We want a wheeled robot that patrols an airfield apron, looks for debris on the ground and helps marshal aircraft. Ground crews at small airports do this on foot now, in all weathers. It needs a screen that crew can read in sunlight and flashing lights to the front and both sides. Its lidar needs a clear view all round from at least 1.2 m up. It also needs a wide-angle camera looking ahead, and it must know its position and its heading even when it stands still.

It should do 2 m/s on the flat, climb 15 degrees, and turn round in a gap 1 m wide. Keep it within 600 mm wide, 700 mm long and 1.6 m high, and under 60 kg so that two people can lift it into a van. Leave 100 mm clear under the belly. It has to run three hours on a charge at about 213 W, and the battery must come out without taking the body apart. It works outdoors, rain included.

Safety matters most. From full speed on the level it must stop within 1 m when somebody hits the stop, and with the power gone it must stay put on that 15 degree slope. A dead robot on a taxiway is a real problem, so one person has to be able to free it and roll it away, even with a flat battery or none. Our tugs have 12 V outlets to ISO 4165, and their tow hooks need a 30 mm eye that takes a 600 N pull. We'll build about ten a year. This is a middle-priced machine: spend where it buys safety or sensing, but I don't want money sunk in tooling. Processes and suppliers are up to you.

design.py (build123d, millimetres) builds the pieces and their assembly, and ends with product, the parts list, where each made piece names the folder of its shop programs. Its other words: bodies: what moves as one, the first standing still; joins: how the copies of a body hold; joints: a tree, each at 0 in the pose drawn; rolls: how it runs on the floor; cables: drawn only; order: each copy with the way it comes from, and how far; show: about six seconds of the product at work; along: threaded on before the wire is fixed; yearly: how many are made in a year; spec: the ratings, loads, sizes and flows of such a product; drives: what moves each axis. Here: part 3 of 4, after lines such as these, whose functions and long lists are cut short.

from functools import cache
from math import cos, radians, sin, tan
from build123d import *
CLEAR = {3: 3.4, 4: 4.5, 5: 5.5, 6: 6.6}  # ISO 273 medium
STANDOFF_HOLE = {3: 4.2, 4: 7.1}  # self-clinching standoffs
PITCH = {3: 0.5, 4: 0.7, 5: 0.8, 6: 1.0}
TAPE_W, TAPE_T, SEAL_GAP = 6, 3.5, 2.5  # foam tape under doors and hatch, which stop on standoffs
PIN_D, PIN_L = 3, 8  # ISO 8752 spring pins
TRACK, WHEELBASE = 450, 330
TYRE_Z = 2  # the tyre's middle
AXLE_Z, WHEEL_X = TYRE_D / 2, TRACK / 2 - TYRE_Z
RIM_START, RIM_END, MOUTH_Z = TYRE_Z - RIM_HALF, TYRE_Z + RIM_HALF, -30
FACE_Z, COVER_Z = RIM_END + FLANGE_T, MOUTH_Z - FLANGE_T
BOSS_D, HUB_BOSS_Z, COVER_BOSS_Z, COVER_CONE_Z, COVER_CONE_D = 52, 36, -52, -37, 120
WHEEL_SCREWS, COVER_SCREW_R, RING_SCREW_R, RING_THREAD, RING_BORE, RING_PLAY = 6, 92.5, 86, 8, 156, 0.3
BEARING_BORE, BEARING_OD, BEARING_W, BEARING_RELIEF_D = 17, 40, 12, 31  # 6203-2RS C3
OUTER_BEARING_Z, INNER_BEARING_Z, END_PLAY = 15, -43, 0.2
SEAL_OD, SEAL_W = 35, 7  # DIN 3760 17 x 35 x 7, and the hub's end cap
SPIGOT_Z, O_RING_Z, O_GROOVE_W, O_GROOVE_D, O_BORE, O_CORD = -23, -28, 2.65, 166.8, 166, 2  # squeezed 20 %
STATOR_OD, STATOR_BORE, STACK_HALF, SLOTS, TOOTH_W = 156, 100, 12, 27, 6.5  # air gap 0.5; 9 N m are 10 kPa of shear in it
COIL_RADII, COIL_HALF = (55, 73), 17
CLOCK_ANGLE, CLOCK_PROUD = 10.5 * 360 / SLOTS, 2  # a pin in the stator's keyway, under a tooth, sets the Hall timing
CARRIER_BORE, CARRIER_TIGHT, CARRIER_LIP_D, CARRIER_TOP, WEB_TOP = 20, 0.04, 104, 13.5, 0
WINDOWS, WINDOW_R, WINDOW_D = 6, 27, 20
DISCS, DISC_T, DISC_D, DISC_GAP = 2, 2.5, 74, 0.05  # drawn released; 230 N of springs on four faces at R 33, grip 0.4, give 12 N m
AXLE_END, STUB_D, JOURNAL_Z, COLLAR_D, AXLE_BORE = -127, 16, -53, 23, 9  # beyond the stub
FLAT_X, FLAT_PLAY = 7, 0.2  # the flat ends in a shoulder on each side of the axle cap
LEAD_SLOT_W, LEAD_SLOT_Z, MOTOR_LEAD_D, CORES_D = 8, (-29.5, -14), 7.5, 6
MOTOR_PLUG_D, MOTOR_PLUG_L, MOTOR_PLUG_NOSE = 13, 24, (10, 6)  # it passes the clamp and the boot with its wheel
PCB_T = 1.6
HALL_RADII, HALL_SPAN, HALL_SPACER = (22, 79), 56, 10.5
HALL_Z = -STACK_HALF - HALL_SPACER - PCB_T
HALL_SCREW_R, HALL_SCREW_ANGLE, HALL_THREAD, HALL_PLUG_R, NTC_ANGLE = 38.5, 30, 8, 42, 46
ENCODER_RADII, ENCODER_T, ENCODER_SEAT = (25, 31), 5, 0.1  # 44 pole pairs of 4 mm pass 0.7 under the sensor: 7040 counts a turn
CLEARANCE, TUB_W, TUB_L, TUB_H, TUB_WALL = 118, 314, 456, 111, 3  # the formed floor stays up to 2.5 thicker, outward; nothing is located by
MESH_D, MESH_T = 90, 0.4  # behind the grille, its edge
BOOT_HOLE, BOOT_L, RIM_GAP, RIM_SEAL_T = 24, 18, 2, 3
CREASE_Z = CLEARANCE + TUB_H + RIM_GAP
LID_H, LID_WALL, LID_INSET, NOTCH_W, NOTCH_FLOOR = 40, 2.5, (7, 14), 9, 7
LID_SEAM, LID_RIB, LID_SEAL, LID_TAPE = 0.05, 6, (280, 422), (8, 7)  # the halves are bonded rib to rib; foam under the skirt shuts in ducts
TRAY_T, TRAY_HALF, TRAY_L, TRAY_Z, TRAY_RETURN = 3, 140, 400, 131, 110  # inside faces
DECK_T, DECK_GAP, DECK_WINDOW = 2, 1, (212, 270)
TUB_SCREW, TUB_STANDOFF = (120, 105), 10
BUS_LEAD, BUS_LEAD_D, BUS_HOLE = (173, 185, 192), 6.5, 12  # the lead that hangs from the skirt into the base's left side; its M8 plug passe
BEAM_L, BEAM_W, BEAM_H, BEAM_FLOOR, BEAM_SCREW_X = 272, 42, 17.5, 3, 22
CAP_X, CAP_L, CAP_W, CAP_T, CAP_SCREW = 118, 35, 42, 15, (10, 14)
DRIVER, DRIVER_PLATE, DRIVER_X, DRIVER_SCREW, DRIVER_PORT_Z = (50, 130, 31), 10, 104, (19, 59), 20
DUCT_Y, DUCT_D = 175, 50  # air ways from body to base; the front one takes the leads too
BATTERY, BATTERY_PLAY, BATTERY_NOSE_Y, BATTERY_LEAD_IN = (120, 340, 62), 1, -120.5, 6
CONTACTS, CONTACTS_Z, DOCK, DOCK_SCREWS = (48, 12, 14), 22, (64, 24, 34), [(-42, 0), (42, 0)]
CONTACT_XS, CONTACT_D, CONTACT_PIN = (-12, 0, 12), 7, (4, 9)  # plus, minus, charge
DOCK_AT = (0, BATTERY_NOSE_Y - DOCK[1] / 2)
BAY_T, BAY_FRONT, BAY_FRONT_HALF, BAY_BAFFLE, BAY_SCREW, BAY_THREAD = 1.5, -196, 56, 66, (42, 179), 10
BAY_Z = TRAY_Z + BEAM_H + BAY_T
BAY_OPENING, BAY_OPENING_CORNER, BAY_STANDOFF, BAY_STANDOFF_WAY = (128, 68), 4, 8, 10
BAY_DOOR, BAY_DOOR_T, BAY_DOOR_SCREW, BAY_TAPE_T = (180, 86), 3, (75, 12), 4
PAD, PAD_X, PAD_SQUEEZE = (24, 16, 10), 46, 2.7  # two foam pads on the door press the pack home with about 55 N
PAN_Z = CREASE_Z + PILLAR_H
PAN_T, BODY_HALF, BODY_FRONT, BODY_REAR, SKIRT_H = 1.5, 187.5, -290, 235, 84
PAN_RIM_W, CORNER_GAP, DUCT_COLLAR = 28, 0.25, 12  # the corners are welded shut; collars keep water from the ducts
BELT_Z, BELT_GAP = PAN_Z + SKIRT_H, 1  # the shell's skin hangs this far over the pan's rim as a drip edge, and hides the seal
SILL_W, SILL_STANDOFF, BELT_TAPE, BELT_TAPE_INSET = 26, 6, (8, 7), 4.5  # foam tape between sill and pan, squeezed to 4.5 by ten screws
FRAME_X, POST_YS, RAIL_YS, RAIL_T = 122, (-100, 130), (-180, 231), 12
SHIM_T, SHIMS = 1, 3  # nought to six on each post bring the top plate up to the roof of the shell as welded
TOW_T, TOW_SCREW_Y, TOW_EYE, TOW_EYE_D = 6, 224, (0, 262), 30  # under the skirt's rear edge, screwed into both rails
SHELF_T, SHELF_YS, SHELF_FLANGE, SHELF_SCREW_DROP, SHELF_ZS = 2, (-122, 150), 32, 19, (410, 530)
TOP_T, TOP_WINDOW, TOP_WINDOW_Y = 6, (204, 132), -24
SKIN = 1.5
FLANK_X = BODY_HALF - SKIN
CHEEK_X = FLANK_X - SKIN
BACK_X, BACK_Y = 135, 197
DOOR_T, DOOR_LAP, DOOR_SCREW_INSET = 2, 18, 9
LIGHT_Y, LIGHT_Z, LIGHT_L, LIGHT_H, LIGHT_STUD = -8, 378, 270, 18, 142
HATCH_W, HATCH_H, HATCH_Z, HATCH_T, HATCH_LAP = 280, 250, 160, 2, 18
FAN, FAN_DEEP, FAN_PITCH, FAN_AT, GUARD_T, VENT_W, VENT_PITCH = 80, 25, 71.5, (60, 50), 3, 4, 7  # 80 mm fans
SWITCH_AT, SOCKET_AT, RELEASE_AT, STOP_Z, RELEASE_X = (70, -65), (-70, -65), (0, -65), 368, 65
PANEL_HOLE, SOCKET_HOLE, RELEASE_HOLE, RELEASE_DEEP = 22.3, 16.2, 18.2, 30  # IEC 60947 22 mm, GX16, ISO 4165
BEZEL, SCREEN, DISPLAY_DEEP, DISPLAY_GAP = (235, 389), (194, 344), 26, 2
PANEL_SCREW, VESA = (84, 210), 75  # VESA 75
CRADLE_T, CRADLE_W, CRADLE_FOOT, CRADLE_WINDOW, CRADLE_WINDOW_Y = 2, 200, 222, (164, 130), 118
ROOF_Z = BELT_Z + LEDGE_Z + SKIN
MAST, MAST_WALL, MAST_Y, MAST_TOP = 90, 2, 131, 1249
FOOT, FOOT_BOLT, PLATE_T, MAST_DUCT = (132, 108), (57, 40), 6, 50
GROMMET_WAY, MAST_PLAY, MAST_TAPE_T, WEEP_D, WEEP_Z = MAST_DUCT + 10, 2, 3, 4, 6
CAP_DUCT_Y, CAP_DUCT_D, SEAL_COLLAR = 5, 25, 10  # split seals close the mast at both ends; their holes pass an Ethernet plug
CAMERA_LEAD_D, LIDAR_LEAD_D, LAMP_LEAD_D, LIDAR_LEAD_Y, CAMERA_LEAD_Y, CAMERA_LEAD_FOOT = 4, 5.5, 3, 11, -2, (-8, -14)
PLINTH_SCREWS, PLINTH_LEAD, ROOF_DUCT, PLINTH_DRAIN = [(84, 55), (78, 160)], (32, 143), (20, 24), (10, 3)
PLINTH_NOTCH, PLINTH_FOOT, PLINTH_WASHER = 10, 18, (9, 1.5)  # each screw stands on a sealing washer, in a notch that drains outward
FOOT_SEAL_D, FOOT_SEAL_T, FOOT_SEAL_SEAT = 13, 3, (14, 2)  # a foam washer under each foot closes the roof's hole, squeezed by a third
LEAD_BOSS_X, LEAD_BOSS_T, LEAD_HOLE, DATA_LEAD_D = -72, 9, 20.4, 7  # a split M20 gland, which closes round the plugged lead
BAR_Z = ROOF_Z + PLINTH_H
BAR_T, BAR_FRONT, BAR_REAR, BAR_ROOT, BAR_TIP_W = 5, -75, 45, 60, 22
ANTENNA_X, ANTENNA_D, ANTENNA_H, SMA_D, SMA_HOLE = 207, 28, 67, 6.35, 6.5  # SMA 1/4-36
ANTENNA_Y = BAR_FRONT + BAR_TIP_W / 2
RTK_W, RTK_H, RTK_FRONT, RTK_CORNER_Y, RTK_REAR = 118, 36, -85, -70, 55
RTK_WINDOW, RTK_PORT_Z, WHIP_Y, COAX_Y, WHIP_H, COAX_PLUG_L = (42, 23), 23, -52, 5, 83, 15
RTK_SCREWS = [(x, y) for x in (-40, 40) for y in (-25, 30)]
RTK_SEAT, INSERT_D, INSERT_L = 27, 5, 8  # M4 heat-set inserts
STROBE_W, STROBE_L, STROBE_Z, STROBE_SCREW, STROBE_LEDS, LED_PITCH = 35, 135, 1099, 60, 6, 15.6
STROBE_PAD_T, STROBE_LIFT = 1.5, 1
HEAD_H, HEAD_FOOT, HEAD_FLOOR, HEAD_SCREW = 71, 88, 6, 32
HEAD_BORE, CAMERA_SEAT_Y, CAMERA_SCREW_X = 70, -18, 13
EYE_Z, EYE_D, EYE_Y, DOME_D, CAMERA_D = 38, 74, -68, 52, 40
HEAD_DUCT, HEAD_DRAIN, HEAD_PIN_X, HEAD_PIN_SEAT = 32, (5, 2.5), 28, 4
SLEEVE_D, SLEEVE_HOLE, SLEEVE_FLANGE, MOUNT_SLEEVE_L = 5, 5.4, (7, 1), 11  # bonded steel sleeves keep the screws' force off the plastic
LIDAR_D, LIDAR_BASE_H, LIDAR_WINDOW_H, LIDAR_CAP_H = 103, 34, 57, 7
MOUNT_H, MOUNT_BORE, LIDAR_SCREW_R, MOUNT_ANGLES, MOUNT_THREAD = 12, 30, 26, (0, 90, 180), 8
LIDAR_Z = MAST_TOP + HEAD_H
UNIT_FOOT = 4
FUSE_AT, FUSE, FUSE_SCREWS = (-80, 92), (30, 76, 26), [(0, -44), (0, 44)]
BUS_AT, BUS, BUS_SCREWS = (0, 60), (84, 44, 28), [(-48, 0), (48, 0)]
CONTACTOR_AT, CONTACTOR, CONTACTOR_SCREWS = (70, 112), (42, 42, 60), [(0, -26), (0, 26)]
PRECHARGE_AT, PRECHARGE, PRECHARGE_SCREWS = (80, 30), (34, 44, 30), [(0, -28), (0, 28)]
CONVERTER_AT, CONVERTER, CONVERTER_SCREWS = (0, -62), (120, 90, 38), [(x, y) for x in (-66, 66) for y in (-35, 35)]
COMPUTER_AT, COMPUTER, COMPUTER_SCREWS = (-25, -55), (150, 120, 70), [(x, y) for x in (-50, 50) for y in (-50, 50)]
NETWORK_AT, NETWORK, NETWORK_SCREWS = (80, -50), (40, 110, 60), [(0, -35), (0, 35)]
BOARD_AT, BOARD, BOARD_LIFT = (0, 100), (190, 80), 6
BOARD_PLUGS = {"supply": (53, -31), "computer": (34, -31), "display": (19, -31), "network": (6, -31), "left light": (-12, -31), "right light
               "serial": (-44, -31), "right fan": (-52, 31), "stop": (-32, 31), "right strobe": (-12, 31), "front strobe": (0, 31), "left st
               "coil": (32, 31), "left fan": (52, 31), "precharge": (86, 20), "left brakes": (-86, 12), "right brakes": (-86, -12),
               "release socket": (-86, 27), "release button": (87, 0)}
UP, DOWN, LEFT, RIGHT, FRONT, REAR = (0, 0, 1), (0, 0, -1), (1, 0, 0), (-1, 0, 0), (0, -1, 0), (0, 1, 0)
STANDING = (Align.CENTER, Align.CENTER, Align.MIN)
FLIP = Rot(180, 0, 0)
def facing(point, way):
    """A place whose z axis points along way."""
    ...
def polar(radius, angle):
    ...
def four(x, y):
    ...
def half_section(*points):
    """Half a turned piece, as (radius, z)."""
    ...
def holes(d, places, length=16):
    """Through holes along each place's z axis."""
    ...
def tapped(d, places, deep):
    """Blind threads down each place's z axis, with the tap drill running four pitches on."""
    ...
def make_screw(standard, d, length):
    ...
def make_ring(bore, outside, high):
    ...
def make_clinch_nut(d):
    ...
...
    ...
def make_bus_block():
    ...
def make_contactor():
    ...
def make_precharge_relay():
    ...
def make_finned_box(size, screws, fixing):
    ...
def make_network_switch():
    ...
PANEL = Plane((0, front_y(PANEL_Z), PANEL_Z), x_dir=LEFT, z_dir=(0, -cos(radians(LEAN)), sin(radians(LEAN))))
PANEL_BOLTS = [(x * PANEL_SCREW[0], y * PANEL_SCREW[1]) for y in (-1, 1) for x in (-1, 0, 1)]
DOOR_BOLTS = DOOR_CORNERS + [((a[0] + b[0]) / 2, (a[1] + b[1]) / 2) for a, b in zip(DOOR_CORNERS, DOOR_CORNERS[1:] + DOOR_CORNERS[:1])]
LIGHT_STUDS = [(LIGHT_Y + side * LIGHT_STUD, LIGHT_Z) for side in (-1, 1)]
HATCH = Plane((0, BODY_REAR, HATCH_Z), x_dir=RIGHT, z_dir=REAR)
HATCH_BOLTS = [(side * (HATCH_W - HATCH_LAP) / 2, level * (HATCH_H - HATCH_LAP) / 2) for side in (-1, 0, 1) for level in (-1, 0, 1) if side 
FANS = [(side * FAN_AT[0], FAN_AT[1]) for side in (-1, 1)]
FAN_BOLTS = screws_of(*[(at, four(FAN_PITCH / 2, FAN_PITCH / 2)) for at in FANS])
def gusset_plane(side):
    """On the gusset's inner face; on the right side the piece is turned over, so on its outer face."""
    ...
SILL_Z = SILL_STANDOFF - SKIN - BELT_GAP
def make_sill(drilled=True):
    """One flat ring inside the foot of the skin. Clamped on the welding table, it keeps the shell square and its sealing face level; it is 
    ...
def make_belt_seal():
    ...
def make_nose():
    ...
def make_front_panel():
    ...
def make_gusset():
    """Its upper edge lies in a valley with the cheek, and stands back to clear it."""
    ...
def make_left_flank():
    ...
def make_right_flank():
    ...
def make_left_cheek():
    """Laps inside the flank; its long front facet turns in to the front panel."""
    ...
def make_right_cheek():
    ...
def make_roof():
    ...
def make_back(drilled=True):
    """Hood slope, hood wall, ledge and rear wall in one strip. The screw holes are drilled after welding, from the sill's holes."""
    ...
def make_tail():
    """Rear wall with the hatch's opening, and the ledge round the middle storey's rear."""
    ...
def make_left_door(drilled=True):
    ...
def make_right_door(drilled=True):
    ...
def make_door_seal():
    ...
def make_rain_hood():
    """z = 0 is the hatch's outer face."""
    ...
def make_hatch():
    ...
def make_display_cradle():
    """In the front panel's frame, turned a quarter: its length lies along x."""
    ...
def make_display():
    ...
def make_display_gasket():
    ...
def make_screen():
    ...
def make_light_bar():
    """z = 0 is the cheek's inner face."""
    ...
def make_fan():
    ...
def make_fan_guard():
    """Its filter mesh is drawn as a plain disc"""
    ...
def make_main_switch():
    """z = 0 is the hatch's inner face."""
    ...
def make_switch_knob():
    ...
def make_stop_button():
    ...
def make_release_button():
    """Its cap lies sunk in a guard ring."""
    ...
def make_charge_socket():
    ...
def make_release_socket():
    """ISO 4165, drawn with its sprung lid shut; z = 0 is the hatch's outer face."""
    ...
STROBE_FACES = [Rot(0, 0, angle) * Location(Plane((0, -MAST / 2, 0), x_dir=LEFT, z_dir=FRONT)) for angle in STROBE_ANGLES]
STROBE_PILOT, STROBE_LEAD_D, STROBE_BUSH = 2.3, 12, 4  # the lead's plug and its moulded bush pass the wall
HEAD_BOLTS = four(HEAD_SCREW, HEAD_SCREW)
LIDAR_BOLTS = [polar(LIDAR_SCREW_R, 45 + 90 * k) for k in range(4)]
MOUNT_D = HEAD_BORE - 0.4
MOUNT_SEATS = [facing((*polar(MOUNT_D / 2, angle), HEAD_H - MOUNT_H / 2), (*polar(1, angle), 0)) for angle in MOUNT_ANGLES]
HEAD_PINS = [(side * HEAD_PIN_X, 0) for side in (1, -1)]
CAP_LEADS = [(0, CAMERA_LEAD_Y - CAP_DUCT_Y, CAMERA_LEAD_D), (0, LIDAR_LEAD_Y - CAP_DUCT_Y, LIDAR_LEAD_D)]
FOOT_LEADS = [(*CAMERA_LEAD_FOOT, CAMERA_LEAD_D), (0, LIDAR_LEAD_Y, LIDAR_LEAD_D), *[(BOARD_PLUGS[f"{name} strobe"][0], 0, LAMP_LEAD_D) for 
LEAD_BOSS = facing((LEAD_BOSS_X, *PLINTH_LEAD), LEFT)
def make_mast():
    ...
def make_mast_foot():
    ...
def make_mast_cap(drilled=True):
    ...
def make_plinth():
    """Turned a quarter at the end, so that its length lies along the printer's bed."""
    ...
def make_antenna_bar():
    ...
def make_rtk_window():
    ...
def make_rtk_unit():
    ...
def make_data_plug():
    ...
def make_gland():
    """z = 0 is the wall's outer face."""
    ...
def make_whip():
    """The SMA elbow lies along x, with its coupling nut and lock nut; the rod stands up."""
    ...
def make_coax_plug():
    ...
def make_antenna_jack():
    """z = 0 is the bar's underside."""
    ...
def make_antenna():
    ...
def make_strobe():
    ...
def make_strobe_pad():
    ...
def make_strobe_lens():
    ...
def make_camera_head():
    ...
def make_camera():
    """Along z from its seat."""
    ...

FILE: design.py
def make_camera_lens():
    r = DOME_D / 2 - 1.5
    with BuildPart() as lens:
        with BuildSketch(Plane.XZ):
            with BuildLine():
                Polyline((0, 7.5), (0, 0), (r, 0))
                ThreePointArc((r, 0), (r - 6, 4.5), (10.5, 7.5))
                Line((10.5, 7.5), (9, 6))
                TangentArc((0, 7.5), (9, 6), tangent=(1, 0))
            make_face()
        revolve(axis=Axis.Z)
    return lens.part


def make_lidar_mount():
    r = MOUNT_D / 2
    with BuildPart() as mount:
        revolve(half_section((MOUNT_BORE / 2, 0), (r - 1, 0), (r, 1), (r, MOUNT_H), (MOUNT_BORE / 2, MOUNT_H)), Axis.Z)
        holes(CLEAR[3], LIDAR_BOLTS, 3 * MOUNT_H)
        tapped(3, [facing((*polar(r, angle), MOUNT_H / 2), (*polar(1, angle), 0)) for angle in MOUNT_ANGLES], MOUNT_THREAD)
    return mount.part


def make_lidar_base():
    with BuildPart() as base:
        Cylinder(LIDAR_D / 2, LIDAR_BASE_H, align=STANDING)
        chamfer(base.edges().filter_by(GeomType.CIRCLE), 0.8)
        Cylinder(6, LIDAR_BASE_H + 40, align=STANDING)
        tapped(3, [Pos(*p) * FLIP for p in LIDAR_BOLTS], 6)
    return base.part


def make_lidar_rotor():
    with BuildPart() as rotor:
        Cylinder(LIDAR_D / 2 - 8, LIDAR_WINDOW_H - 0.2, align=STANDING)
        with Locations((0, -LIDAR_D / 2, 8)):
            Box(LIDAR_D, 36, LIDAR_WINDOW_H - 16, align=STANDING, mode=Mode.SUBTRACT)
        Cylinder(6.05, 41, align=STANDING, mode=Mode.SUBTRACT)
    return rotor.part


def make_lidar_cap():
    with BuildPart() as cap:
        Cylinder(LIDAR_D / 2 + 0.5, LIDAR_CAP_H, align=STANDING)
        fillet(cap.edges().sort_by(Axis.Z)[-1], 3)
    return cap.part


# ======== Places
WHEEL_NAMES = ["front left", "front right", "rear left", "rear right"]
WHEEL_SIDES = [(1, -1), (-1, -1), (1, 1), (-1, 1)]
WHEELS = [Location(Plane((side * WHEEL_X, end * WHEELBASE / 2, AXLE_Z), x_dir=UP, z_dir=(side, 0, 0))) for side, end in WHEEL_SIDES]
SHELL = Pos(0, 0, BELT_Z)
ON_PANEL, ON_HATCH = SHELL * Location(PANEL), SHELL * Location(HATCH.offset(SEAL_GAP))
ON_BAY_DOOR = Pos(0, 0, BAY_Z) * EAR * Pos(0, 0, BAY_DOOR_Z)
DOOR_X = BODY_HALF + SEAL_GAP
MOTOR_PLUGS = [facing((side * DRIVER_X, end * DRIVER[1] / 2, TRAY_Z + DRIVER_PORT_Z), (0, end, 0)) for side, end in WHEEL_SIDES]
ON_MAST, ON_BAR = Pos(0, MAST_Y, MAST_TOP), Pos(0, 0, BAR_Z + BAR_T)
STROBES = [Pos(0, MAST_Y, STROBE_Z) * face * Pos(0, 0, STROBE_LIFT) for face in STROBE_FACES]
EYE = ON_MAST * Location(Plane((0, CAMERA_SEAT_Y, EYE_Z), x_dir=LEFT, z_dir=FRONT))
LIGHTS = [SHELL * Location(Plane((side * CHEEK_X, LIGHT_Y, LIGHT_Z), x_dir=REAR, z_dir=(side, 0, 0))) for side in (1, -1)]
STOP, RELEASE = [SHELL * facing((x, BACK_Y + SKIN, STOP_Z), REAR) for x in (0, RELEASE_X)]
ANTENNAS = [Pos(side * ANTENNA_X, ANTENNA_Y, BAR_Z) for side in (1, -1)]
SLOT_NUTS = [Location(Plane((side * SHELF_X, y, z - SHELF_SCREW_DROP), x_dir=REAR, z_dir=(-side, 0, 0))) for z in SHELF_ZS for side in (1, -1) for y in POST_YS]
BOARD_Z = SHELF_ZS[1] + BOARD_LIFT


def upright(points, z):
    return [Pos(*p, z) for p in points]


def hanging(points, z):
    return [Pos(*p, z) * FLIP for p in points]


def on_sides(points, x, way):
    """Places on the shell's left and right at (y, z), pointing outward (1) or inward (-1)."""
    return [SHELL * facing((side * x, *p), (side * way, 0, 0)) for side in (1, -1) for p in points]


if __name__ == "__main__":
    hub, hub_cover, tyre, axle, carrier, key, circlip = make_hub(), make_hub_cover(), make_tyre(), make_axle(), make_stator_carrier(), make_key(), make_circlip()
    stator, winding, magnet_ring, hall_board, o_ring, lip_seal = make_stator(), make_winding(), make_magnet_ring(), make_hall_board(), make_o_ring(), make_lip_seal()
    rim_ring, hub_cap, brake, brake_disc, motor_plug = make_rim_ring(), make_hub_cap(), make_brake(), make_brake_disc(), make_motor_plug()
    boot, beam, cap, blanking_plug, lid, pillar = make_axle_boot(), make_axle_beam(), make_axle_cap(), make_blanking_plug(), make_lid_half(), make_pillar()
    driver, post, shim, rail, slot_nut = make_motor_driver(), make_post(), make_post_shim(), make_rail(), make_slot_nut()
    gusset, light_bar, stud, fan, fan_guard = make_gusset(), make_light_bar(), make_stud(), make_fan(), make_fan_guard()
    strobe, strobe_lens, antenna, jack = make_strobe(), make_strobe_lens(), make_antenna(), make_antenna_jack()
    lead_grommet, lead_bush, pad, door_seal = make_lead_grommet(), make_lead_bush(), make_battery_pad(), make_door_seal()
    strobe_pad, coax_plug, head_sleeve, mount_sleeve = make_strobe_pad(), make_coax_plug(), make_sleeve(HEAD_FLOOR), make_sleeve(MOUNT_SLEEVE_L)

    bus_grommet, deck_grommet, pan_grommet = make_grommet(BUS_HOLE, TRAY_T, BUS_LEAD_D), make_grommet(DUCT_D, DECK_T), make_grommet(DUCT_D, PAN_T, collar=DUCT_COLLAR)
    spring_pin, contact, spout = make_ring(PIN_D - 1.2, PIN_D, PIN_L), make_battery_contact(), make_drain_spout()
    bearings = [wheel * Pos(0, 0, z) for wheel in WHEELS for z in (OUTER_BEARING_Z, INNER_BEARING_Z)]
    tray_under = TRAY_Z - TRAY_T
    assembly = Compound(children=[
        Location((0, 0, TRAY_Z)) * make_tray(),  # Tray-1
        *[wheel * hub for wheel in WHEELS],  # Hub
        *[wheel * hub_cover for wheel in WHEELS],  # Hub cover
        *[wheel * Pos(0, 0, TYRE_Z) * tyre for wheel in WHEELS],  # Tyre
        *[wheel * Pos(0, 0, RIM_END) * rim_ring for wheel in WHEELS],  # Rim ring
        *[wheel * p * make_screw("ISO7380", 4, 10) for wheel in WHEELS for p in upright(RING_HOLES, FACE_Z)],  # Rim screw
        *[wheel * Pos(0, 0, HUB_BOSS_Z - SEAL_W) * hub_cap for wheel in WHEELS],  # Hub cap
        *[wheel * axle for wheel in WHEELS],  # Axle
        *[wheel * carrier for wheel in WHEELS],  # Stator carrier
        *[wheel * key for wheel in WHEELS],  # Key
        *[wheel * Pos(0, 0, WEB_TOP) * circlip for wheel in WHEELS],  # Circlip
        *[wheel * CLOCK * Pos(0, 0, CLOCK_PROUD - PIN_L) * spring_pin for wheel in WHEELS],  # Stator pin
        *[wheel * Pos(0, 0, WEB_TOP) * brake for wheel in WHEELS],  # Brake
        *[wheel * Pos(0, 0, WEB_TOP + z) * brake_disc for wheel in WHEELS for z in DISC_ZS],  # Brake disc
        *[wheel * p * make_screw("ISO4762", 4, 20) for wheel in WHEELS for p in hanging(BRAKE_HOLES, -STACK_HALF)],  # Brake screw
        *[wheel * Pos(0, 0, sum(LEAD_SLOT_Z) / 2) * lead_grommet for wheel in WHEELS],  # Lead grommet
        *[wheel * Pos(0, 0, AXLE_END) * lead_bush for wheel in WHEELS],  # Lead bush
        *[wheel * stator for wheel in WHEELS],  # Stator
        *[wheel * winding for wheel in WHEELS],  # Winding
        *[wheel * magnet_ring for wheel in WHEELS],  # Magnet ring
        *[wheel * Pos(0, 0, HALL_Z) * hall_board for wheel in WHEELS],  # Hall board
        *[wheel * p * make_ring(3.2, 6, HALL_SPACER) for wheel in WHEELS for p in upright(HALL_HOLES, HALL_Z + PCB_T)],  # Board spacer
        *[wheel * p * make_screw("ISO7380", 3, 18) for wheel in WHEELS for p in hanging(HALL_HOLES, HALL_Z)],  # Hall board screw
        *[wheel * Pos(0, 0, SEAT_MOUTH) * make_ring(2 * ENCODER_RADII[0], 2 * ENCODER_RADII[1], ENCODER_T) for wheel in WHEELS],  # Encoder ring
        *[place * make_ring(BEARING_BORE, 24.4, BEARING_W) for place in bearings],  # Bearing inner ring
        *[place * make_ring(24.8, BEARING_OD, BEARING_W) for place in bearings],  # Bearing outer ring
        *[wheel * Pos(0, 0, O_RING_Z + O_GROOVE_W / 2) * o_ring for wheel in WHEELS],  # O-ring
        *[wheel * Pos(0, 0, COVER_BOSS_Z) * lip_seal for wheel in WHEELS],  # Lip seal
        *[wheel * p * make_screw("ISO4762", 4, 10) for wheel in WHEELS for p in hanging(COVER_HOLES, COVER_Z)],  # Cover screw
        *[wheel * Pos(0, 0, BOOT_X - WHEEL_X) * boot for wheel in WHEELS],  # Axle boot
        *[Location((0, y, TRAY_Z), angle) * beam for y, angle in zip(BEAM_YS, (180, 0))],  # Axle beam
        *[p * make_screw("ISO7380", 5, 8) for p in upright(BEAM_BOLTS, TRAY_Z + BEAM_FLOOR)],  # Beam screw
        *[Location((side * CAP_X, end * WHEELBASE / 2, AXLE_Z + FLAT_X)) * cap for side, end in WHEEL_SIDES],  # Axle cap
        *[p * make_screw("ISO7380", 6, 35) for p in hanging(CAP_BOLTS, tray_under)],  # Cap screw
        *[p * make_clinch_nut(6) for p in hanging(PILLARS, TRAY_Z + TRAY_H)],  # Tray nut M6
        *[p * make_clinch_nut(5) for p in hanging(BEAM_BOLTS, tray_under)],  # Tray nut M5
        *[p * make_clinch_nut(3) for p in hanging(DRIVER_BOLTS, tray_under)],  # Tray nut M3
        *[p * make_ring(4, STANDOFF_HOLE[4], TUB_STANDOFF) for p in hanging(four(*TUB_SCREW), TRAY_Z)],  # Tub standoff
        Location((0, 0, CLEARANCE)) * make_tub(),  # Tub-1
        Location((0, 0, CLEARANCE)) * Location(GRILLE.offset(-TUB_WALL - MESH_T)) * make_grille_mesh(),  # Grille mesh-1
        *[p * make_screw("ISO7380", 4, 12) for p in hanging(four(*TUB_SCREW), CLEARANCE)],  # Tub screw
        *[p * blanking_plug for p in upright(CAP_BOLTS, CLEARANCE)],  # Blanking plug
        Location((0, 0, CLEARANCE + TUB_H)) * make_tape_frame((TUB_W, TUB_L), RIM_CORNER, TUB_WALL, RIM_SEAL_T),  # Rim seal-1
        *[place * bus_grommet for place in (Pos(0, 0, TRAY_Z) * TRAY_LEAD, Pos(0, 0, CLEARANCE) * TUB_LEAD)],  # Base grommet
        *[Location((side * DRIVER_X, 0, TRAY_Z)) * driver for side in (1, -1)],  # Motor driver
        *[p * make_screw("ISO4762", 3, 16) for p in upright(DRIVER_BOLTS, TRAY_Z + DRIVER_PLATE)],  # Driver screw
        *[place * motor_plug for place in MOTOR_PLUGS],  # Motor plug
        Location((0, 0, BAY_Z)) * make_battery_bay(),  # Battery bay-1
        *[p * make_screw("ISO7380", 5, 10) for p in upright(BAY_BOLTS, BAY_Z)],  # Bay screw
        *[p * make_clinch_nut(4) for p in hanging(DOCK_BOLTS, BAY_Z - BAY_T)],  # Bay nut
        *[ON_BAY_DOOR * p * make_ring(4, STANDOFF_HOLE[4], BAY_STANDOFF) for p in upright(BAY_DOOR_BOLTS, -BAY_STANDOFF)],  # Bay standoff
        Location((*DOCK_AT, BAY_Z)) * make_battery_socket(),  # Battery socket-1
        *[facing((x, DOCK_AT[1] - DOCK[1] / 2, BAY_Z + CONTACTS_Z), REAR) * contact for x in CONTACT_XS],  # Battery contact
        *[p * make_screw("ISO4762", 4, 10) for p in upright(DOCK_BOLTS, BAY_Z + UNIT_FOOT)],  # Battery socket screw
        Location((0, BATTERY_NOSE_Y, BAY_Z)) * make_battery(),  # Battery-1
        ON_BAY_DOOR * make_battery_door(),  # Battery door-1
        ON_BAY_DOOR * Pos(0, 0, -BAY_TAPE_T) * make_tape_frame(BAY_DOOR, 8, TAPE_W, BAY_TAPE_T),  # Battery door seal-1
        *[ON_BAY_DOOR * Pos(side * PAD_X, 0, PAD_SQUEEZE / 2 - PAD[2]) * pad for side in (1, -1)],  # Battery pad
        *[ON_BAY_DOOR * p * make_screw("ISO7380", 4, 10) for p in upright(BAY_DOOR_BOLTS, BAY_DOOR_T)],  # Battery door screw
        Location((0, 0, CREASE_Z - DECK_T)) * make_deck(),  # Deck-1
        *[p * make_clinch_nut(4) for p in hanging(DECK_NUTS, CREASE_Z - DECK_T)],  # Deck nut
        *[p * deck_grommet for p in upright(DUCTS, CREASE_Z - DECK_T)],  # Deck grommet
        *[p * pillar for p in upright(PILLARS, CREASE_Z)],  # Pillar
        *[Location((0, 0, CREASE_Z), angle) * lid for angle in (0, 180)],  # Lid half
        *[p * make_screw("ISO4762", 4, 12) for p in upright(DECK_NUTS, CREASE_Z + NOTCH_FLOOR)],  # Lid screw
        Location((0, 0, (CREASE_Z + LID_H + PAN_Z - LID_TAPE[1]) / 2)) * make_tape_frame(LID_SEAL, 20, *LID_TAPE),  # Lid seal-1
        Location((0, 0, PAN_Z)) * make_skirt_pan(),  # Skirt pan-1
        Location((0, 0, RIM_Z - PAN_T)) * make_pan_rim(),  # Pan rim-1
        *[p * pan_grommet for p in upright(DUCTS, PAN_Z)],  # Pan grommet
        Location((*BUS_LEAD[:2], PAN_Z)) * make_grommet(BUS_HOLE, PAN_T, BUS_LEAD_D),  # Skirt grommet-1
        *[p * spout for p in upright(SPOUTS, PAN_Z)],  # Drain spout
        *[Location((side * FRAME_X, 0, POST_Z - RAIL_T)) * rail for side in (1, -1)],  # Rail
        Location((0, 0, PAN_Z - TOW_T)) * make_tow_bar(),  # Tow bar-1
        *[p * make_screw("ISO7380", 6, 20) for p in hanging(TOW_BOLTS, PAN_Z - TOW_T)],  # Tow bar screw
        Location((0, BODY_REAR, PAN_Z + SKIRT_H / 2)) * make_towing_plate(),  # Towing plate-1
        *[p * post for p in upright(POSTS, POST_Z)],  # Post
        *[p * shim for k in range(SHIMS) for p in upright(POSTS, POST_Z + POST_L + k * SHIM_T)],  # Post shim
        *[p * make_screw("ISO7380", 6, 30) for p in hanging(POSTS, PAN_Z)],  # Post screw
        *[p * make_screw("ISO7380", 6, 25) for p in upright(PILLARS, POST_Z)],  # Rail screw
        *[p * slot_nut for p in SLOT_NUTS],  # Slot nut
        *[p * Pos(0, 0, SHELF_T) * make_screw("ISO7380", 5, 8) for p in SLOT_NUTS],  # Shelf screw
        Location((0, 0, SHELF_ZS[0])) * make_power_shelf(),  # Power shelf-1
        Location((*FUSE_AT, SHELF_ZS[0])) * make_fuse_holder(),  # Main fuse-1
        Location((*BUS_AT, SHELF_ZS[0])) * make_bus_block(),  # Bus block-1
        Location((*CONTACTOR_AT, SHELF_ZS[0])) * make_contactor(),  # Contactor-1
        Location((*PRECHARGE_AT, SHELF_ZS[0])) * make_precharge_relay(),  # Precharge relay-1
        Location((*CONVERTER_AT, SHELF_ZS[0])) * make_finned_box(CONVERTER, CONVERTER_SCREWS, foot_flange),  # Converter-1
        *[p * make_clinch_nut(4) for p in hanging(LOWER_BOLTS, SHELF_ZS[0] - SHELF_T)],  # Shelf nut
        *[p * make_screw("ISO4762", 4, 10) for p in upright(LOWER_BOLTS, SHELF_ZS[0] + UNIT_FOOT)],  # Power unit screw
        Location((0, 0, SHELF_ZS[1])) * make_computer_shelf(),  # Computer shelf-1
        Location((*COMPUTER_AT, SHELF_ZS[1])) * make_finned_box(COMPUTER, COMPUTER_SCREWS, foot_threads),  # Computer-1
        Location((*NETWORK_AT, SHELF_ZS[1])) * make_network_switch(),  # Network unit-1
        *[p * make_screw("ISO7380", 4, 8) for p in hanging(UPPER_BOLTS, SHELF_ZS[1] - SHELF_T)],  # Computer screw
        *[p * make_ring(3, STANDOFF_HOLE[3], 8) for p in upright(BOARD_BOLTS, SHELF_ZS[1] - SHELF_T)],  # Board standoff
        Location((*BOARD_AT, BOARD_Z)) * make_power_board(),  # Power board-1
        *[p * make_screw("ISO7380", 3, 8) for p in upright(BOARD_BOLTS, BOARD_Z + PCB_T)],  # Power board screw
        Location((0, 0, TOP_Z)) * make_top_plate(),  # Top plate-1
        *[p * make_clinch_nut(6) for p in hanging(MAST_BOLTS, TOP_Z)],  # Top plate nut
        *[p * make_screw("ISO10642", 6, 25) for p in upright(POSTS, TOP_Z + TOP_T)],  # Top plate screw
        SHELL * make_nose(),  # Nose-1
        ON_PANEL * make_front_panel(),  # Front panel-1
        *[SHELL * Location(gusset_plane(side)) * gusset for side in (1, -1)],  # Gusset
        SHELL * make_left_flank(),  # Left flank-1
        SHELL * make_right_flank(),  # Right flank-1
        SHELL * make_left_cheek(),  # Left cheek-1
        SHELL * make_right_cheek(),  # Right cheek-1
        SHELL * make_roof(),  # Roof-1
        SHELL * make_back(),  # Back-1
        SHELL * make_tail(),  # Tail-1
        SHELL * Pos(0, 0, SILL_Z) * make_sill(),  # Sill-1
        Location((0, 0, (RIM_Z + BELT_Z + SILL_Z - BELT_TAPE[1]) / 2)) * make_belt_seal(),  # Belt seal-1
        *[p * make_ring(4, STANDOFF_HOLE[4], SILL_STANDOFF) for p in hanging(SHELL_BOLTS, BELT_Z + SILL_Z + SKIN) + upright(TAIL_BOLTS, RIM_Z - PAN_T)],  # Belt standoff
        *[p * make_screw("ISO7380", 4, 8) for p in hanging(SHELL_BOLTS, RIM_Z - PAN_T) + upright(TAIL_BOLTS, BELT_Z + SILL_Z + SKIN)],  # Shell screw
        SHELL * Pos(DOOR_X) * make_left_door(),  # Left door-1
        SHELL * Pos(-DOOR_X) * make_right_door(),  # Right door-1
        *[SHELL * Pos(x) * door_seal for x in (DOOR_X - TAPE_T, -DOOR_X)],  # Door seal
        *[p * make_ring(3, STANDOFF_HOLE[3], SKIN + SEAL_GAP) for p in on_sides(DOOR_BOLTS, FLANK_X, 1)],  # Door nut
        *[p * make_screw("ISO10642", 3, 8) for p in on_sides(DOOR_BOLTS, DOOR_X + DOOR_T, 1)],  # Door screw
        *[place * light_bar for place in LIGHTS],  # Light bar
        *[p * stud for p in on_sides(LIGHT_STUDS, FLANK_X, -1)],  # Light stud
        *[p * make_nut(3, 5.5, 2.4) for p in on_sides(LIGHT_STUDS, CHEEK_X - 3, -1)],  # Light nut
        ON_PANEL * make_display(),  # Display-1
        ON_PANEL * make_screen(),  # Screen-1
        ON_PANEL * make_display_gasket(),  # Display gasket-1
        ON_PANEL * Rot(0, 0, 90) * make_display_cradle(),  # Display cradle-1
        *[ON_PANEL * p * make_clinch_nut(4) for p in hanging(PANEL_BOLTS, -CRADLE_T)],  # Cradle nut
        *[ON_PANEL * p * make_screw("ISO7380", 4, 8) for p in hanging(four(VESA / 2, VESA / 2), -DISPLAY_DEEP - CRADLE_T)],  # Display screw
        *[ON_PANEL * p * make_screw("ISO7380", 4, 8) for p in upright(PANEL_BOLTS, SKIN)],  # Panel screw
        ON_HATCH * make_hatch(),  # Hatch-1
        ON_HATCH * Pos(0, 0, HATCH_T) * make_rain_hood(),  # Rain hood-1
        ON_HATCH * Pos(0, 0, -TAPE_T) * make_tape_frame((HATCH_W, HATCH_H), 8, TAPE_W, TAPE_T),  # Hatch seal-1
        *[ON_HATCH * p * make_ring(4, STANDOFF_HOLE[4], SKIN + SEAL_GAP) for p in upright(HATCH_BOLTS, -SKIN - SEAL_GAP)],  # Hatch nut
        *[ON_HATCH * p * make_screw("ISO7380", 4, 8) for p in upright(HATCH_BOLTS, HATCH_T)],  # Hatch screw
        *[ON_HATCH * p * fan_guard for p in upright(FANS, 0)],  # Fan guard
        *[ON_HATCH * p * fan for p in upright(FANS, -GUARD_T)],  # Fan
        *[ON_HATCH * p * make_screw("ISO7380", 4, 35) for p in hanging(FAN_BOLTS, -GUARD_T - FAN_DEEP)],  # Fan screw
        *[ON_HATCH * p * make_clinch_nut(4) for p in upright(FAN_BOLTS, HATCH_T)],  # Fan nut
        ON_HATCH * Pos(*SWITCH_AT) * make_main_switch(),  # Main switch-1
        ON_HATCH * Pos(*SWITCH_AT, 10) * make_switch_knob(),  # Main switch knob-1
        ON_HATCH * Pos(*SOCKET_AT, HATCH_T) * make_charge_socket(),  # Charge socket-1
        ON_HATCH * Pos(*SOCKET_AT) * FLIP * make_nut(16, 19, 3),  # Socket nut-1
        ON_HATCH * Pos(*RELEASE_AT, HATCH_T) * make_release_socket(),  # Release socket-1
        ON_HATCH * Pos(*RELEASE_AT) * FLIP * make_nut(18, 22, 4),  # Release socket nut-1
        STOP * make_stop_button(),  # Stop button-1
        RELEASE * make_release_button(),  # Release button-1
        *[p * make_nut(22, 27, 4) for p in (ON_HATCH * Pos(*SWITCH_AT, HATCH_T), *[button * Pos(0, 0, -SKIN) * FLIP for button in (STOP, RELEASE)])],  # Panel nut
        Location((0, MAST_Y, ROOF_Z)) * make_mast_foot(),  # Mast foot-1
        Location((0, MAST_Y, ROOF_Z)) * make_lead_seal(MAST_DUCT, PLATE_T, FOOT_LEADS, (2, 0.7)),  # Mast grommet-1
        Location((0, MAST_Y, ROOF_Z + PLATE_T)) * make_mast(),  # Mast-1
        ON_MAST * Pos(0, 0, -PLATE_T) * make_mast_cap(),  # Mast cap-1
        ON_MAST * Pos(0, CAP_DUCT_Y, -PLATE_T) * make_lead_seal(CAP_DUCT_D, PLATE_T, CAP_LEADS),  # Mast cap seal-1
        *[ON_MAST * p * spring_pin for p in upright(HEAD_PINS, -HEAD_PIN_SEAT)],  # Head pin
        *[p * make_screw("ISO4762", 6, 20) for p in upright(MAST_BOLTS, ROOF_Z + PLATE_T)],  # Mast bolt
        Location((0, 0, ROOF_Z), -90) * make_plinth(),  # Plinth-1
        Location((0, MAST_Y, BAR_Z - TAPE_W)) * make_tape_frame([MAST + 2 * MAST_TAPE_T] * 2, MAST_WALL, MAST_TAPE_T, TAPE_W),  # Plinth seal-1
        Location((0, 0, ROOF_Z)) * LEAD_BOSS * make_gland(),  # Cable gland-1
        Location((0, 0, ROOF_Z)) * LEAD_BOSS * Pos(0, 0, LEAD_BOSS_T) * make_nut(20, 24, 4),  # Gland nut-1
        Location((0, ROOF_DUCT[0], ROOF_Z - SKIN)) * make_lead_seal(ROOF_DUCT[1], SKIN, [(0, 0, DATA_LEAD_D)]),  # Roof grommet-1
        *[p * make_ring(4, FOOT_SEAL_D, FOOT_SEAL_T) for p in hanging(PLINTH_BOLTS, ROOF_Z + FOOT_SEAL_SEAT[1])],  # Plinth foot seal
        *[p * make_ring(4.1, *PLINTH_WASHER) for p in upright(PLINTH_BOLTS, ROOF_Z + NOTCH_FLOOR)],  # Plinth washer
        *[p * make_screw("ISO4762", 4, 16) for p in upright(PLINTH_BOLTS, ROOF_Z + NOTCH_FLOOR + PLINTH_WASHER[1])],  # Plinth screw
        Location((0, 0, BAR_Z)) * make_antenna_bar(),  # Antenna bar-1
        ON_BAR * make_rtk_unit(),  # Positioning unit-1
        ON_BAR * make_rtk_window(),  # Positioning camera window-1
        *[p * make_insert() for p in upright(RTK_SCREWS, BAR_Z)],  # Plinth insert
        *[ON_BAR * p * make_screw("ISO4762", 4, 40) for p in upright(RTK_SCREWS, RTK_SEAT)],  # Positioning unit screw
        ON_BAR * facing((-RTK_W / 2, PLINTH_LEAD[0], RTK_PORT_Z), RIGHT) * make_data_plug(),  # Data plug-1
        ON_BAR * Pos(RTK_W / 2 + 3, WHIP_Y, RTK_PORT_Z) * make_whip(),  # Whip antenna-1
        *[ON_BAR * facing((side * (RTK_W / 2 + 3), COAX_Y, RTK_PORT_Z), (side, 0, 0)) * coax_plug for side in (1, -1)],  # Coax plug
        *[place * jack for place in ANTENNAS],  # Antenna jack
        *[place * Pos(0, 0, BAR_T) * make_nut(SMA_D, 8, 2) for place in ANTENNAS],  # Jack nut
        *[place * Pos(0, 0, BAR_T + 2) * antenna for place in ANTENNAS],  # Satellite antenna
        *[place * Pos(0, 0, -STROBE_PAD_T) * strobe_pad for place in STROBES],  # Strobe pad
        *[place * strobe for place in STROBES],  # Strobe
        *[place * Pos(0, 0, 7) * strobe_lens for place in STROBES],  # Strobe lens
        *[place * Pos(0, side * STROBE_SCREW, 4) * make_screw("TAPPING", 2.9, 9.5) for place in STROBES for side in (-1, 1)],  # Strobe screw
        ON_MAST * make_camera_head(),  # Camera head-1
        *[ON_MAST * p * head_sleeve for p in upright(HEAD_BOLTS, 0)],  # Head sleeve
        *[ON_MAST * p * make_screw("ISO4762", 3, 12) for p in upright(HEAD_BOLTS, HEAD_FLOOR + SLEEVE_FLANGE[1])],  # Head screw
        EYE * make_camera(),  # Fisheye camera-1
        EYE * Pos(0, 0, CAMERA_SEAT_Y - EYE_Y - 2) * make_camera_lens(),  # Fisheye lens-1
        *[EYE * Pos(side * CAMERA_SCREW_X, 0, -4) * FLIP * make_screw("ISO4762", 3, 8) for side in (1, -1)],  # Camera screw

        Location((0, MAST_Y, LIDAR_Z - MOUNT_H)) * make_lidar_mount(),  # Lidar mount-1
        *[ON_MAST * seat * mount_sleeve for seat in MOUNT_SEATS],  # Mount sleeve
        *[ON_MAST * seat * Pos(0, 0, MOUNT_SLEEVE_L + SLEEVE_FLANGE[1]) * make_screw("ISO4762", 3, 18) for seat in MOUNT_SEATS],  # Mount screw
        *[Pos(0, MAST_Y) * p * make_screw("ISO4762", 3, 16) for p in hanging(LIDAR_BOLTS, LIDAR_Z - MOUNT_H)],  # Lidar screw
        Location((0, MAST_Y, LIDAR_Z)) * make_lidar_base(),  # Lidar base-1
        Location((0, MAST_Y, LIDAR_Z + LIDAR_BASE_H + 0.1)) * make_lidar_rotor(),  # Lidar rotor-1
        Location((0, MAST_Y, LIDAR_Z + LIDAR_BASE_H)) * make_ring(LIDAR_D - 7, LIDAR_D - 3, LIDAR_WINDOW_H),  # Lidar window-1
        Location((0, MAST_Y, LIDAR_Z + LIDAR_BASE_H + LIDAR_WINDOW_H)) * make_lidar_cap(),  # Lidar cap-1
    ])


LOWER, UPPER = SHELF_ZS
PORT_Z, VIDEO_X, STROBE_END = UPPER + 52, -25, MAST / 2 + STROBE_LIFT - STROBE_BUSH


def cable(d, colour, *corners):
    """A lead on the chassis through these corners, each rounded to a little over three diameters."""
    points = [Vector(c) for c in corners]
    ways = [(b - a).normalized() for a, b in zip(points, points[1:])]
    through = [(points[0], ways[0])]
    for corner, before, after in zip(points[1:], ways, ways[1:]):
        lead = 3.2 * d * tan(radians(before.get_angle(after) / 2))
        through += [(corner - before * lead, before), (corner + after * lead, after)]
    through.append((points[-1], ways[-1]))
    return {"d": d, "finish": f"{colour} rubber", "through": [["chassis", [round(v, 2) for v in p], [round(v, 4) for v in way]] for p, way in through]}


def on(place, *point):
    return (place * Pos(*point)).position


def down_to(point, lane):
    """The last two corners of a lead that runs at height lane and drops on to a terminal."""
    return (point[0], point[1], lane), tuple(point)


def up_from(point, lane):
    return down_to(point, lane)[::-1]


def terminal(at, size, x, y, shelf=0):
    return at[0] + x, at[1] + y, SHELF_ZS[shelf] + size[2]


def plug(name):
    x, y = BOARD_PLUGS[name]
    return BOARD_AT[0] + x, BOARD_AT[1] + y, BOARD_Z + PCB_T


def bus(pole, stud):
    return terminal(BUS_AT, BUS, 20 * stud - 30, 11 * pole)


def driver_plug(side, x, y):
    return side * (DRIVER_X + x), y, TRAY_Z + DRIVER[2]


def motor_leads(wheel, plug_place, side, end):
    """The lead is threaded through the axle by its bare inner end; its sheath stops in the bore, and the Hall plug's housing goes on afterward."""
    y, z, lane, terminal_z = end * WHEELBASE / 2, HALL_Z + PCB_T + 4, 200, TRAY_Z + DRIVER_PORT_Z
    riser, drop = side * (WHEEL_X + AXLE_END - 26), (side * DRIVER_X, end * 128)
    return [cable(CORES_D, "black", on(wheel, HALL_PLUG_R - 6, 0, z), on(wheel, -1.3, 0, z), on(wheel, -1.3, 0, JOURNAL_Z)),
            cable(MOTOR_LEAD_D, "black", on(wheel, 0, 0, JOURNAL_Z), (riser, y, AXLE_Z), (riser, y, lane), (*drop, lane), (*drop, terminal_z), on(plug_place, 0, 0, MOTOR_PLUG_L))]


def battery_lead(k, lane):
    """From a contact of the battery's socket up the front duct to that height."""
    x, y, z = CONTACT_XS[k], 7 - DUCT_Y, BAY_Z + CONTACTS_Z
    return (x, DOCK_AT[1] - DOCK[1] / 2, z), (x, y, z), (x, y, lane)


def hatch_loop(stud, lane):
    """From a lane over the power shelf to a stud of the main switch, with slack to take the hatch off."""
    return (stud.X, stud.Y - 36, lane), (stud.X, stud.Y - 36, 330), (stud.X, stud.Y, 330), stud


def stator_leads(wheel):
    """From the motor lead to the first coil of each phase and, through a window of the carrier, to the brake; from the winding's thermistor to the Hall board."""
    z, plug_z = -STACK_HALF - 3, HALL_Z + PCB_T + 2.5
    return [*[cable(2.2, colour, on(wheel, HALL_PLUG_R - 7, 2 * k - 2, z), on(wheel, *polar(COIL_RADII[0], (k - 0.5) * 360 / SLOTS), z)) for k, colour in enumerate(("yellow", "green", "blue"))],
            cable(2.4, "red", on(wheel, WINDOW_R - 7, 0, z - 1), on(wheel, WINDOW_R + 6, 0, z - 1), on(wheel, WINDOW_R + 6, 0, WEB_TOP)),
            cable(1.5, "white", on(wheel, *polar(HALL_PLUG_R + 6, NTC_ANGLE), plug_z), on(wheel, *polar(COIL_RADII[1] - 9, NTC_ANGLE), -COIL_HALF))]


def driver_leads(side, name):
    """Supply, and one lead for the brakes and the enable line; all go down the front duct."""
    plus, minus, brakes = (side * 15, -DUCT_Y - 3), (side * 6, -DUCT_Y - 11), (side * 5, 17 - DUCT_Y)
    lane, low, high = LOWER + 100 - 3 * side, 207, UPPER + 136 + 3 * side
    return [cable(4.5, "red", *up_from(terminal(CONTACTOR_AT, CONTACTOR, 10, -2.4 * side), lane), (*plus, lane), (*plus, low), (side * (DRIVER_X - 8), plus[1], low),
                  *down_to(driver_plug(side, -8, -20), low)),
            cable(4.5, "black", *up_from(bus(-1, 2.5 + side / 2), LOWER + 110), (*minus, LOWER + 110), (*minus, low), (side * (DRIVER_X + 6), minus[1], low),
                  *down_to(driver_plug(side, 6, -20), low)),
            cable(4, "black", *up_from(plug(f"{name} brakes"), high), (*brakes, high), (*brakes, low + 8), (side * (DRIVER_X + 3), brakes[1], low + 8),
                  *down_to(driver_plug(side, 3, 8), low + 8))]


def coil_lead(name, x, end):
    """From the power board, round the upper shelf's rear edge, to a coil on the power shelf."""
    return cable(3.5, "black", *up_from(plug(name), UPPER + 34), (x, 162, UPPER + 34), (x, 162, LOWER + 76), (x, end[1], LOWER + 76), *down_to(end, LOWER + 76))


def bus_lead():
    x, y, z = BUS_LEAD
    lane, port = UPPER + 25, computer_port(-75, 1, UPPER + 25)
    return cable(BUS_LEAD_D, "black", port, (port[0], 40, lane), (145, 40, lane), (145, y, lane), (145, y, 345), (x, y, 305), BUS_LEAD,
                 (DRIVER_X + 12, y, z), (DRIVER_X + 20, 60, z), *down_to(driver_plug(1, 4, 19), z))


def side_leads(side, name):
    fan, light = on(ON_HATCH, -side * (FAN_AT[0] - 20), FAN_AT[1] + FAN / 2 - 2, -FAN_DEEP - GUARD_T), (side * (CHEEK_X - 9), LIGHT_Y, BELT_Z + LIGHT_Z)
    return [cable(3, "black", *up_from(plug(f"{name} fan"), fan.Z), (fan.X, fan.Y - 30, fan.Z), fan),
            cable(3, "black", *up_from(plug(f"{name} light"), light[2]), (side * 145, *light[1:]), light),
            cable(LAMP_LEAD_D, "black", *up_from(plug(f"{name} strobe"), STROBE_Z), (side * STROBE_END, MAST_Y, STROBE_Z))]


def coax(side, *corners):
    z = BAR_Z + BAR_T + RTK_PORT_Z
    return cable(2.5, "#c8b4a4", (side * (RTK_W / 2 + 3 + COAX_PLUG_L), COAX_Y, z), (side * (RTK_W / 2 + 28), COAX_Y, z), *corners, (side * (ANTENNA_X - 18), ANTENNA_Y, BAR_Z - 5.5), (side * (ANTENNA_X - 5), ANTENNA_Y, BAR_Z - 5.5))


def computer_port(x, end, z=PORT_Z):
    return x, COMPUTER_AT[1] + end * COMPUTER[1] / 2, z


def network_port(k):
    return terminal(NETWORK_AT, NETWORK, 0, 25 * k - 37.5, 1)


def board_to_computer(d, name):
    return cable(d, "black", *up_from(plug(name), PORT_Z), computer_port(plug(name)[0], 1))


SWITCH_IN, SWITCH_OUT = (on(ON_HATCH, SWITCH_AT[0] + x, SWITCH_AT[1] - 4, -40) for x in (12, -12))
SOCKET_END, STOP_END, CAMERA_END = on(ON_HATCH, *SOCKET_AT, HATCH_T - 20), on(STOP, 0, 0, -32), on(EYE, 0, 0, 0)
RELEASE_END, BUTTON_END = on(ON_HATCH, *RELEASE_AT, HATCH_T - RELEASE_DEEP), on(RELEASE, 0, 0, -32)
PLUG_END = Vector(-RTK_W / 2 - 46, PLINTH_LEAD[0], BAR_Z + BAR_T + RTK_PORT_Z)
CONVERTER_IN, CONVERTER_OUT = ((x, CONVERTER_AT[1] + end * CONVERTER[1] / 2, SHELF_ZS[0] + 16) for x, end in ((-30, 1), (40, -1)))
DISPLAY_POWER, DISPLAY_VIDEO = ([on(ON_PANEL, x, -CRADLE_WINDOW_Y + 10, -DISPLAY_DEEP - out) for out in (25, 0)] for x in (19, VIDEO_X))

# 36 V, 40 A: battery (20 Ah, own protection and thermistor) -> its socket -> 40 A fuse -> main switch -> bus block; 6 mm2 red and black. The charge socket feeds the pack's fused charge input.
# 36 V drive rail, 36 A peak: bus block -> contactor -> two dual drivers (4 mm2 each; they hold each motor to 9 A from the rail and 17 A in the phases).
#   The precharge relay bridges the contactor through 22 ohm for 1 s first (1.9 A; 4000 uF fill with a time constant of 0.09 s), so the contactor closes on about 2 V.
#   Each motor: one lead with three phases of 1.5 mm2, the brake's pair, and 5 V, ground, three Hall lines, two encoder lines and the winding's thermistor from its Hall board.
#   The drivers cut the current back from 110 C in the winding.
# 12 V, 14.5 A: the bus block's 10 A fuse -> converter -> power board, which fuses it for the computer (5 A), display (1.5 A), network unit (2.5 A), lamps and fans (2.5 A),
#   stop circuit (3 A) and its own controller, and switches three strobes, two light bars, two fans, the contactor, the precharge relay and the four brakes (8 W each, through the drivers' plugs).
# Stop: the button's first contact feeds brakes, contactor and precharge relay, its second the drivers' enable inputs. So the button, the watchdog, the main switch, a fuse
#   or the pack's cut-out lets the springs apply all four brakes. The contactor's mirror contact must report it open before a restart. The button leaves the computer on.
#   These coils have 24 V suppressors and no freewheel diodes, so the brakes close within 50 ms.
# Release, 12 V 2.8 A: from the stop circuit's fuse while the release button is held, or from a tug's outlet or a jump pack through the release socket and a fuse of its own; 0.75 mm2.
#   Two relays pull in: one changes both poles of the brakes over to that supply, the other opens the stop circuit, so the robot rolls freely and can't drive.
#   Neither way needs the controller, and the socket needs no pack. The jump pack's 1.5 m lead, which is not drawn, has a hold-to-release switch.
#   When the button or that switch is let go, or the plug pulls out, the brakes close.
# 48 V PoE: network unit -> lidar and positioning unit. 5 V: the power board's own regulator; USB for the fisheye camera.
# Data: CAN from the computer to both drivers; serial to the power board (lamps, watchdog); HDMI; Ethernet; coax to the satellite antennas.
# Air: the fans draw from under the rain hood through their filters; about 6 l/s go down both ducts, past battery and drivers, and out through the grille's open mesh.
# Most leads are drawn without their lugs and plugs, and cores that share a sheath as one lead
CABLES = [
    *[lead for wheel, place, signs in zip(WHEELS, MOTOR_PLUGS, WHEEL_SIDES) for lead in motor_leads(wheel, place, *signs)],
    cable(5.5, "red", *battery_lead(0, LOWER + 70), *down_to(terminal(FUSE_AT, FUSE, 0, 24), LOWER + 70)),
    cable(5.5, "black", *battery_lead(1, LOWER + 82), *down_to(bus(-1, 1), LOWER + 82)),
    cable(5.5, "red", *up_from(terminal(FUSE_AT, FUSE, 0, -24), LOWER + 90), *hatch_loop(SWITCH_IN, LOWER + 90)),
    cable(5.5, "red", *up_from(bus(1, 0), LOWER + 50), *hatch_loop(SWITCH_OUT, LOWER + 50)),
    cable(5.5, "red", *up_from(bus(1, 3), LOWER + 80), *down_to(terminal(CONTACTOR_AT, CONTACTOR, -10, 0), LOWER + 80)),
    cable(2.5, "red", *up_from(bus(1, 2), LOWER + 48), *down_to(terminal(PRECHARGE_AT, PRECHARGE, -9, 12), LOWER + 48)),
    cable(2.5, "red", *up_from(terminal(PRECHARGE_AT, PRECHARGE, 9, 12), LOWER + 70), *down_to(terminal(CONTACTOR_AT, CONTACTOR, 13, 0), LOWER + 70)),
    cable(5, "black", *battery_lead(2, 330), (SOCKET_END.X, 185, 330), (SOCKET_END.X, 185, SOCKET_END.Z), SOCKET_END),
    cable(5, "black", *up_from(plug("release socket"), UPPER + 34), (-36, 168, UPPER + 34), (-36, 168, 370), (RELEASE_END.X, 180, 370), (RELEASE_END.X, 180, RELEASE_END.Z), RELEASE_END),
    *driver_leads(1, "left"), *driver_leads(-1, "right"),
    cable(3.5, "black", *up_from(bus(-1, 0), LOWER + 46), (CONVERTER_IN[0], 10, LOWER + 46), (CONVERTER_IN[0], 10, CONVERTER_IN[2]), CONVERTER_IN),
    cable(3.5, "red", *up_from(bus(1, 1), LOWER + 58), (-22, 10, LOWER + 58), (-22, 10, CONVERTER_IN[2]), (-22, *CONVERTER_IN[1:])),
    cable(7, "black", CONVERTER_OUT, (CONVERTER_OUT[0], -138, CONVERTER_OUT[2]), (CONVERTER_OUT[0], -138, UPPER + 90), *down_to(plug("supply"), UPPER + 90)),
    board_to_computer(5, "computer"), board_to_computer(3, "serial"),
    cable(4, "black", *up_from(plug("display"), UPPER + 80), (19, -150, UPPER + 80), *DISPLAY_POWER),
    cable(4, "black", *up_from(plug("network"), UPPER + 108), *down_to(network_port(0), UPPER + 108)),
    cable(4, "black", *up_from(plug("stop"), STOP_END.Z), (STOP_END.X, STOP_END.Y - 18, STOP_END.Z), STOP_END),
    cable(5, "black", *up_from(plug("release button"), BUTTON_END.Z), (BUTTON_END.X, BUTTON_END.Y - 18, BUTTON_END.Z), BUTTON_END),
    coil_lead("coil", 98, terminal(CONTACTOR_AT, CONTACTOR, 0, -14)), coil_lead("precharge", 104, terminal(PRECHARGE_AT, PRECHARGE, 0, -12)),
    *side_leads(1, "left"), *side_leads(-1, "right"),
    cable(LAMP_LEAD_D, "black", *up_from(plug("front strobe"), STROBE_Z), (0, MAST_Y - STROBE_END, STROBE_Z)),
    cable(4, "blue", computer_port(10, 1), (10, 25, PORT_Z), (10, 25, UPPER + 124), *down_to(network_port(1), UPPER + 124)),
    cable(LIDAR_LEAD_D, "blue", (0, MAST_Y + LIDAR_LEAD_Y, LIDAR_Z), (0, MAST_Y + LIDAR_LEAD_Y, 750), *down_to(network_port(2), 750)),
    cable(CAMERA_LEAD_D, "black", CAMERA_END, (0, MAST_Y + CAMERA_LEAD_Y, CAMERA_END.Z), (0, MAST_Y + CAMERA_LEAD_Y, MAST_TOP - 30),
          *[(CAMERA_LEAD_FOOT[0], MAST_Y + CAMERA_LEAD_FOOT[1], z) for z in (MAST_TOP - 90, PORT_Z)], (-20, 50, PORT_Z), computer_port(-20, 1)),
    cable(DATA_LEAD_D, "black", PLUG_END, (-132, PLUG_END.Y, PLUG_END.Z), (-132, PLUG_END.Y, ROOF_Z + PLINTH_LEAD[1]), (-45, PLUG_END.Y, ROOF_Z + PLINTH_LEAD[1]), (0, ROOF_DUCT[0], ROOF_Z + PLINTH_LEAD[1]),
          (0, ROOF_DUCT[0], 715), *down_to(network_port(3), 715)),
    cable(5, "black", computer_port(VIDEO_X, -1), (VIDEO_X, -145, PORT_Z), *DISPLAY_VIDEO),
    bus_lead(),
    cable(4, "yellow", *up_from(driver_plug(-1, -6, 14), 222), *down_to(driver_plug(1, -6, 14), 222)),
    *[lead for wheel in WHEELS for lead in stator_leads(wheel)],
    coax(-1, (-165, -12, BAR_Z + 2), (-175, -25, BAR_Z - 5.5)), coax(1, (108, 32, BAR_Z + 6), (125, 10, BAR_Z - 30)),
]


# ======== The product
def copies(name, count, first=0):
    return [f"{name}-{first + k + 1}" for k in range(count)]


def made(name, material, finish, **more):
    return {name: {"folder": name.lower().replace(" ", "_"), "material": material, "finish": finish, **more}}


def unit(name, sold_as, material, finish, grams, **more):
    return {name: {"bought": sold_as, "material": material, "finish": finish, "grams": grams, **more}}


def standard(size, *names, **more):
    return {name: {"bought": size, **more} for name in names}


def thread(d, start, end, male=False, pitch=None):
    return {"male": male, "d": d, "pitch": pitch or PITCH[d], "from": list(start), "to": list(end)}


def threads_up(d, points, deep=8, z=0):
    return [thread(d, (*p, z), (*p, z + deep)) for p in points]


def joined(how, names, host):
    return [[name, host, how] for name in names]


def put(names, way=None, travel=40):
    step = {"put": [names] if isinstance(names, str) else names}
    return {**step, "from": [round(v, 4) for v in way], "travel": travel} if way else step


def group(name, *steps):
    return {"group": name, "steps": list(steps)}


def wheel_body(k):
    single = [f"{name}-{k + 1}" for name in ("Hub", "Hub cover", "Tyre", "Rim ring", "Hub cap", "Magnet ring", "Encoder ring", "O-ring", "Lip seal")]
    several = {"Cover screw": WHEEL_SCREWS, "Rim screw": WHEEL_SCREWS, "Bearing outer ring": 2, "Brake disc": DISCS}
    return single + [copy for name, count in several.items() for copy in copies(name, count, count * k)]


def wheel_joins(k):
    n = k + 1
    pairs = [("Stator carrier", "Axle", "press"), ("Circlip", "Axle", "snap"), ("Stator pin", "Stator carrier", "press"), ("Stator", "Stator carrier", "glue"), ("Magnet ring", "Hub", "glue"),
             ("Encoder ring", "Hub cover", "glue"), ("Lip seal", "Hub cover", "press"), ("Hub cap", "Hub", "press"), ("Tyre", "Hub", "press"), ("Axle boot", "Axle", "press"),
             ("Lead grommet", "Axle", "glue"), ("Lead bush", "Axle", "press")]
    outer = copies("Bearing outer ring", 2, 2 * k)
    return [[f"{a}-{n}", f"{b}-{n}", how] for a, b, how in pairs] + [[outer[0], f"Hub-{n}", "press"], [outer[1], f"Hub cover-{n}", "press"], [f"Motor plug-{n}", f"Motor driver-{k % 2 + 1}", "press"]]
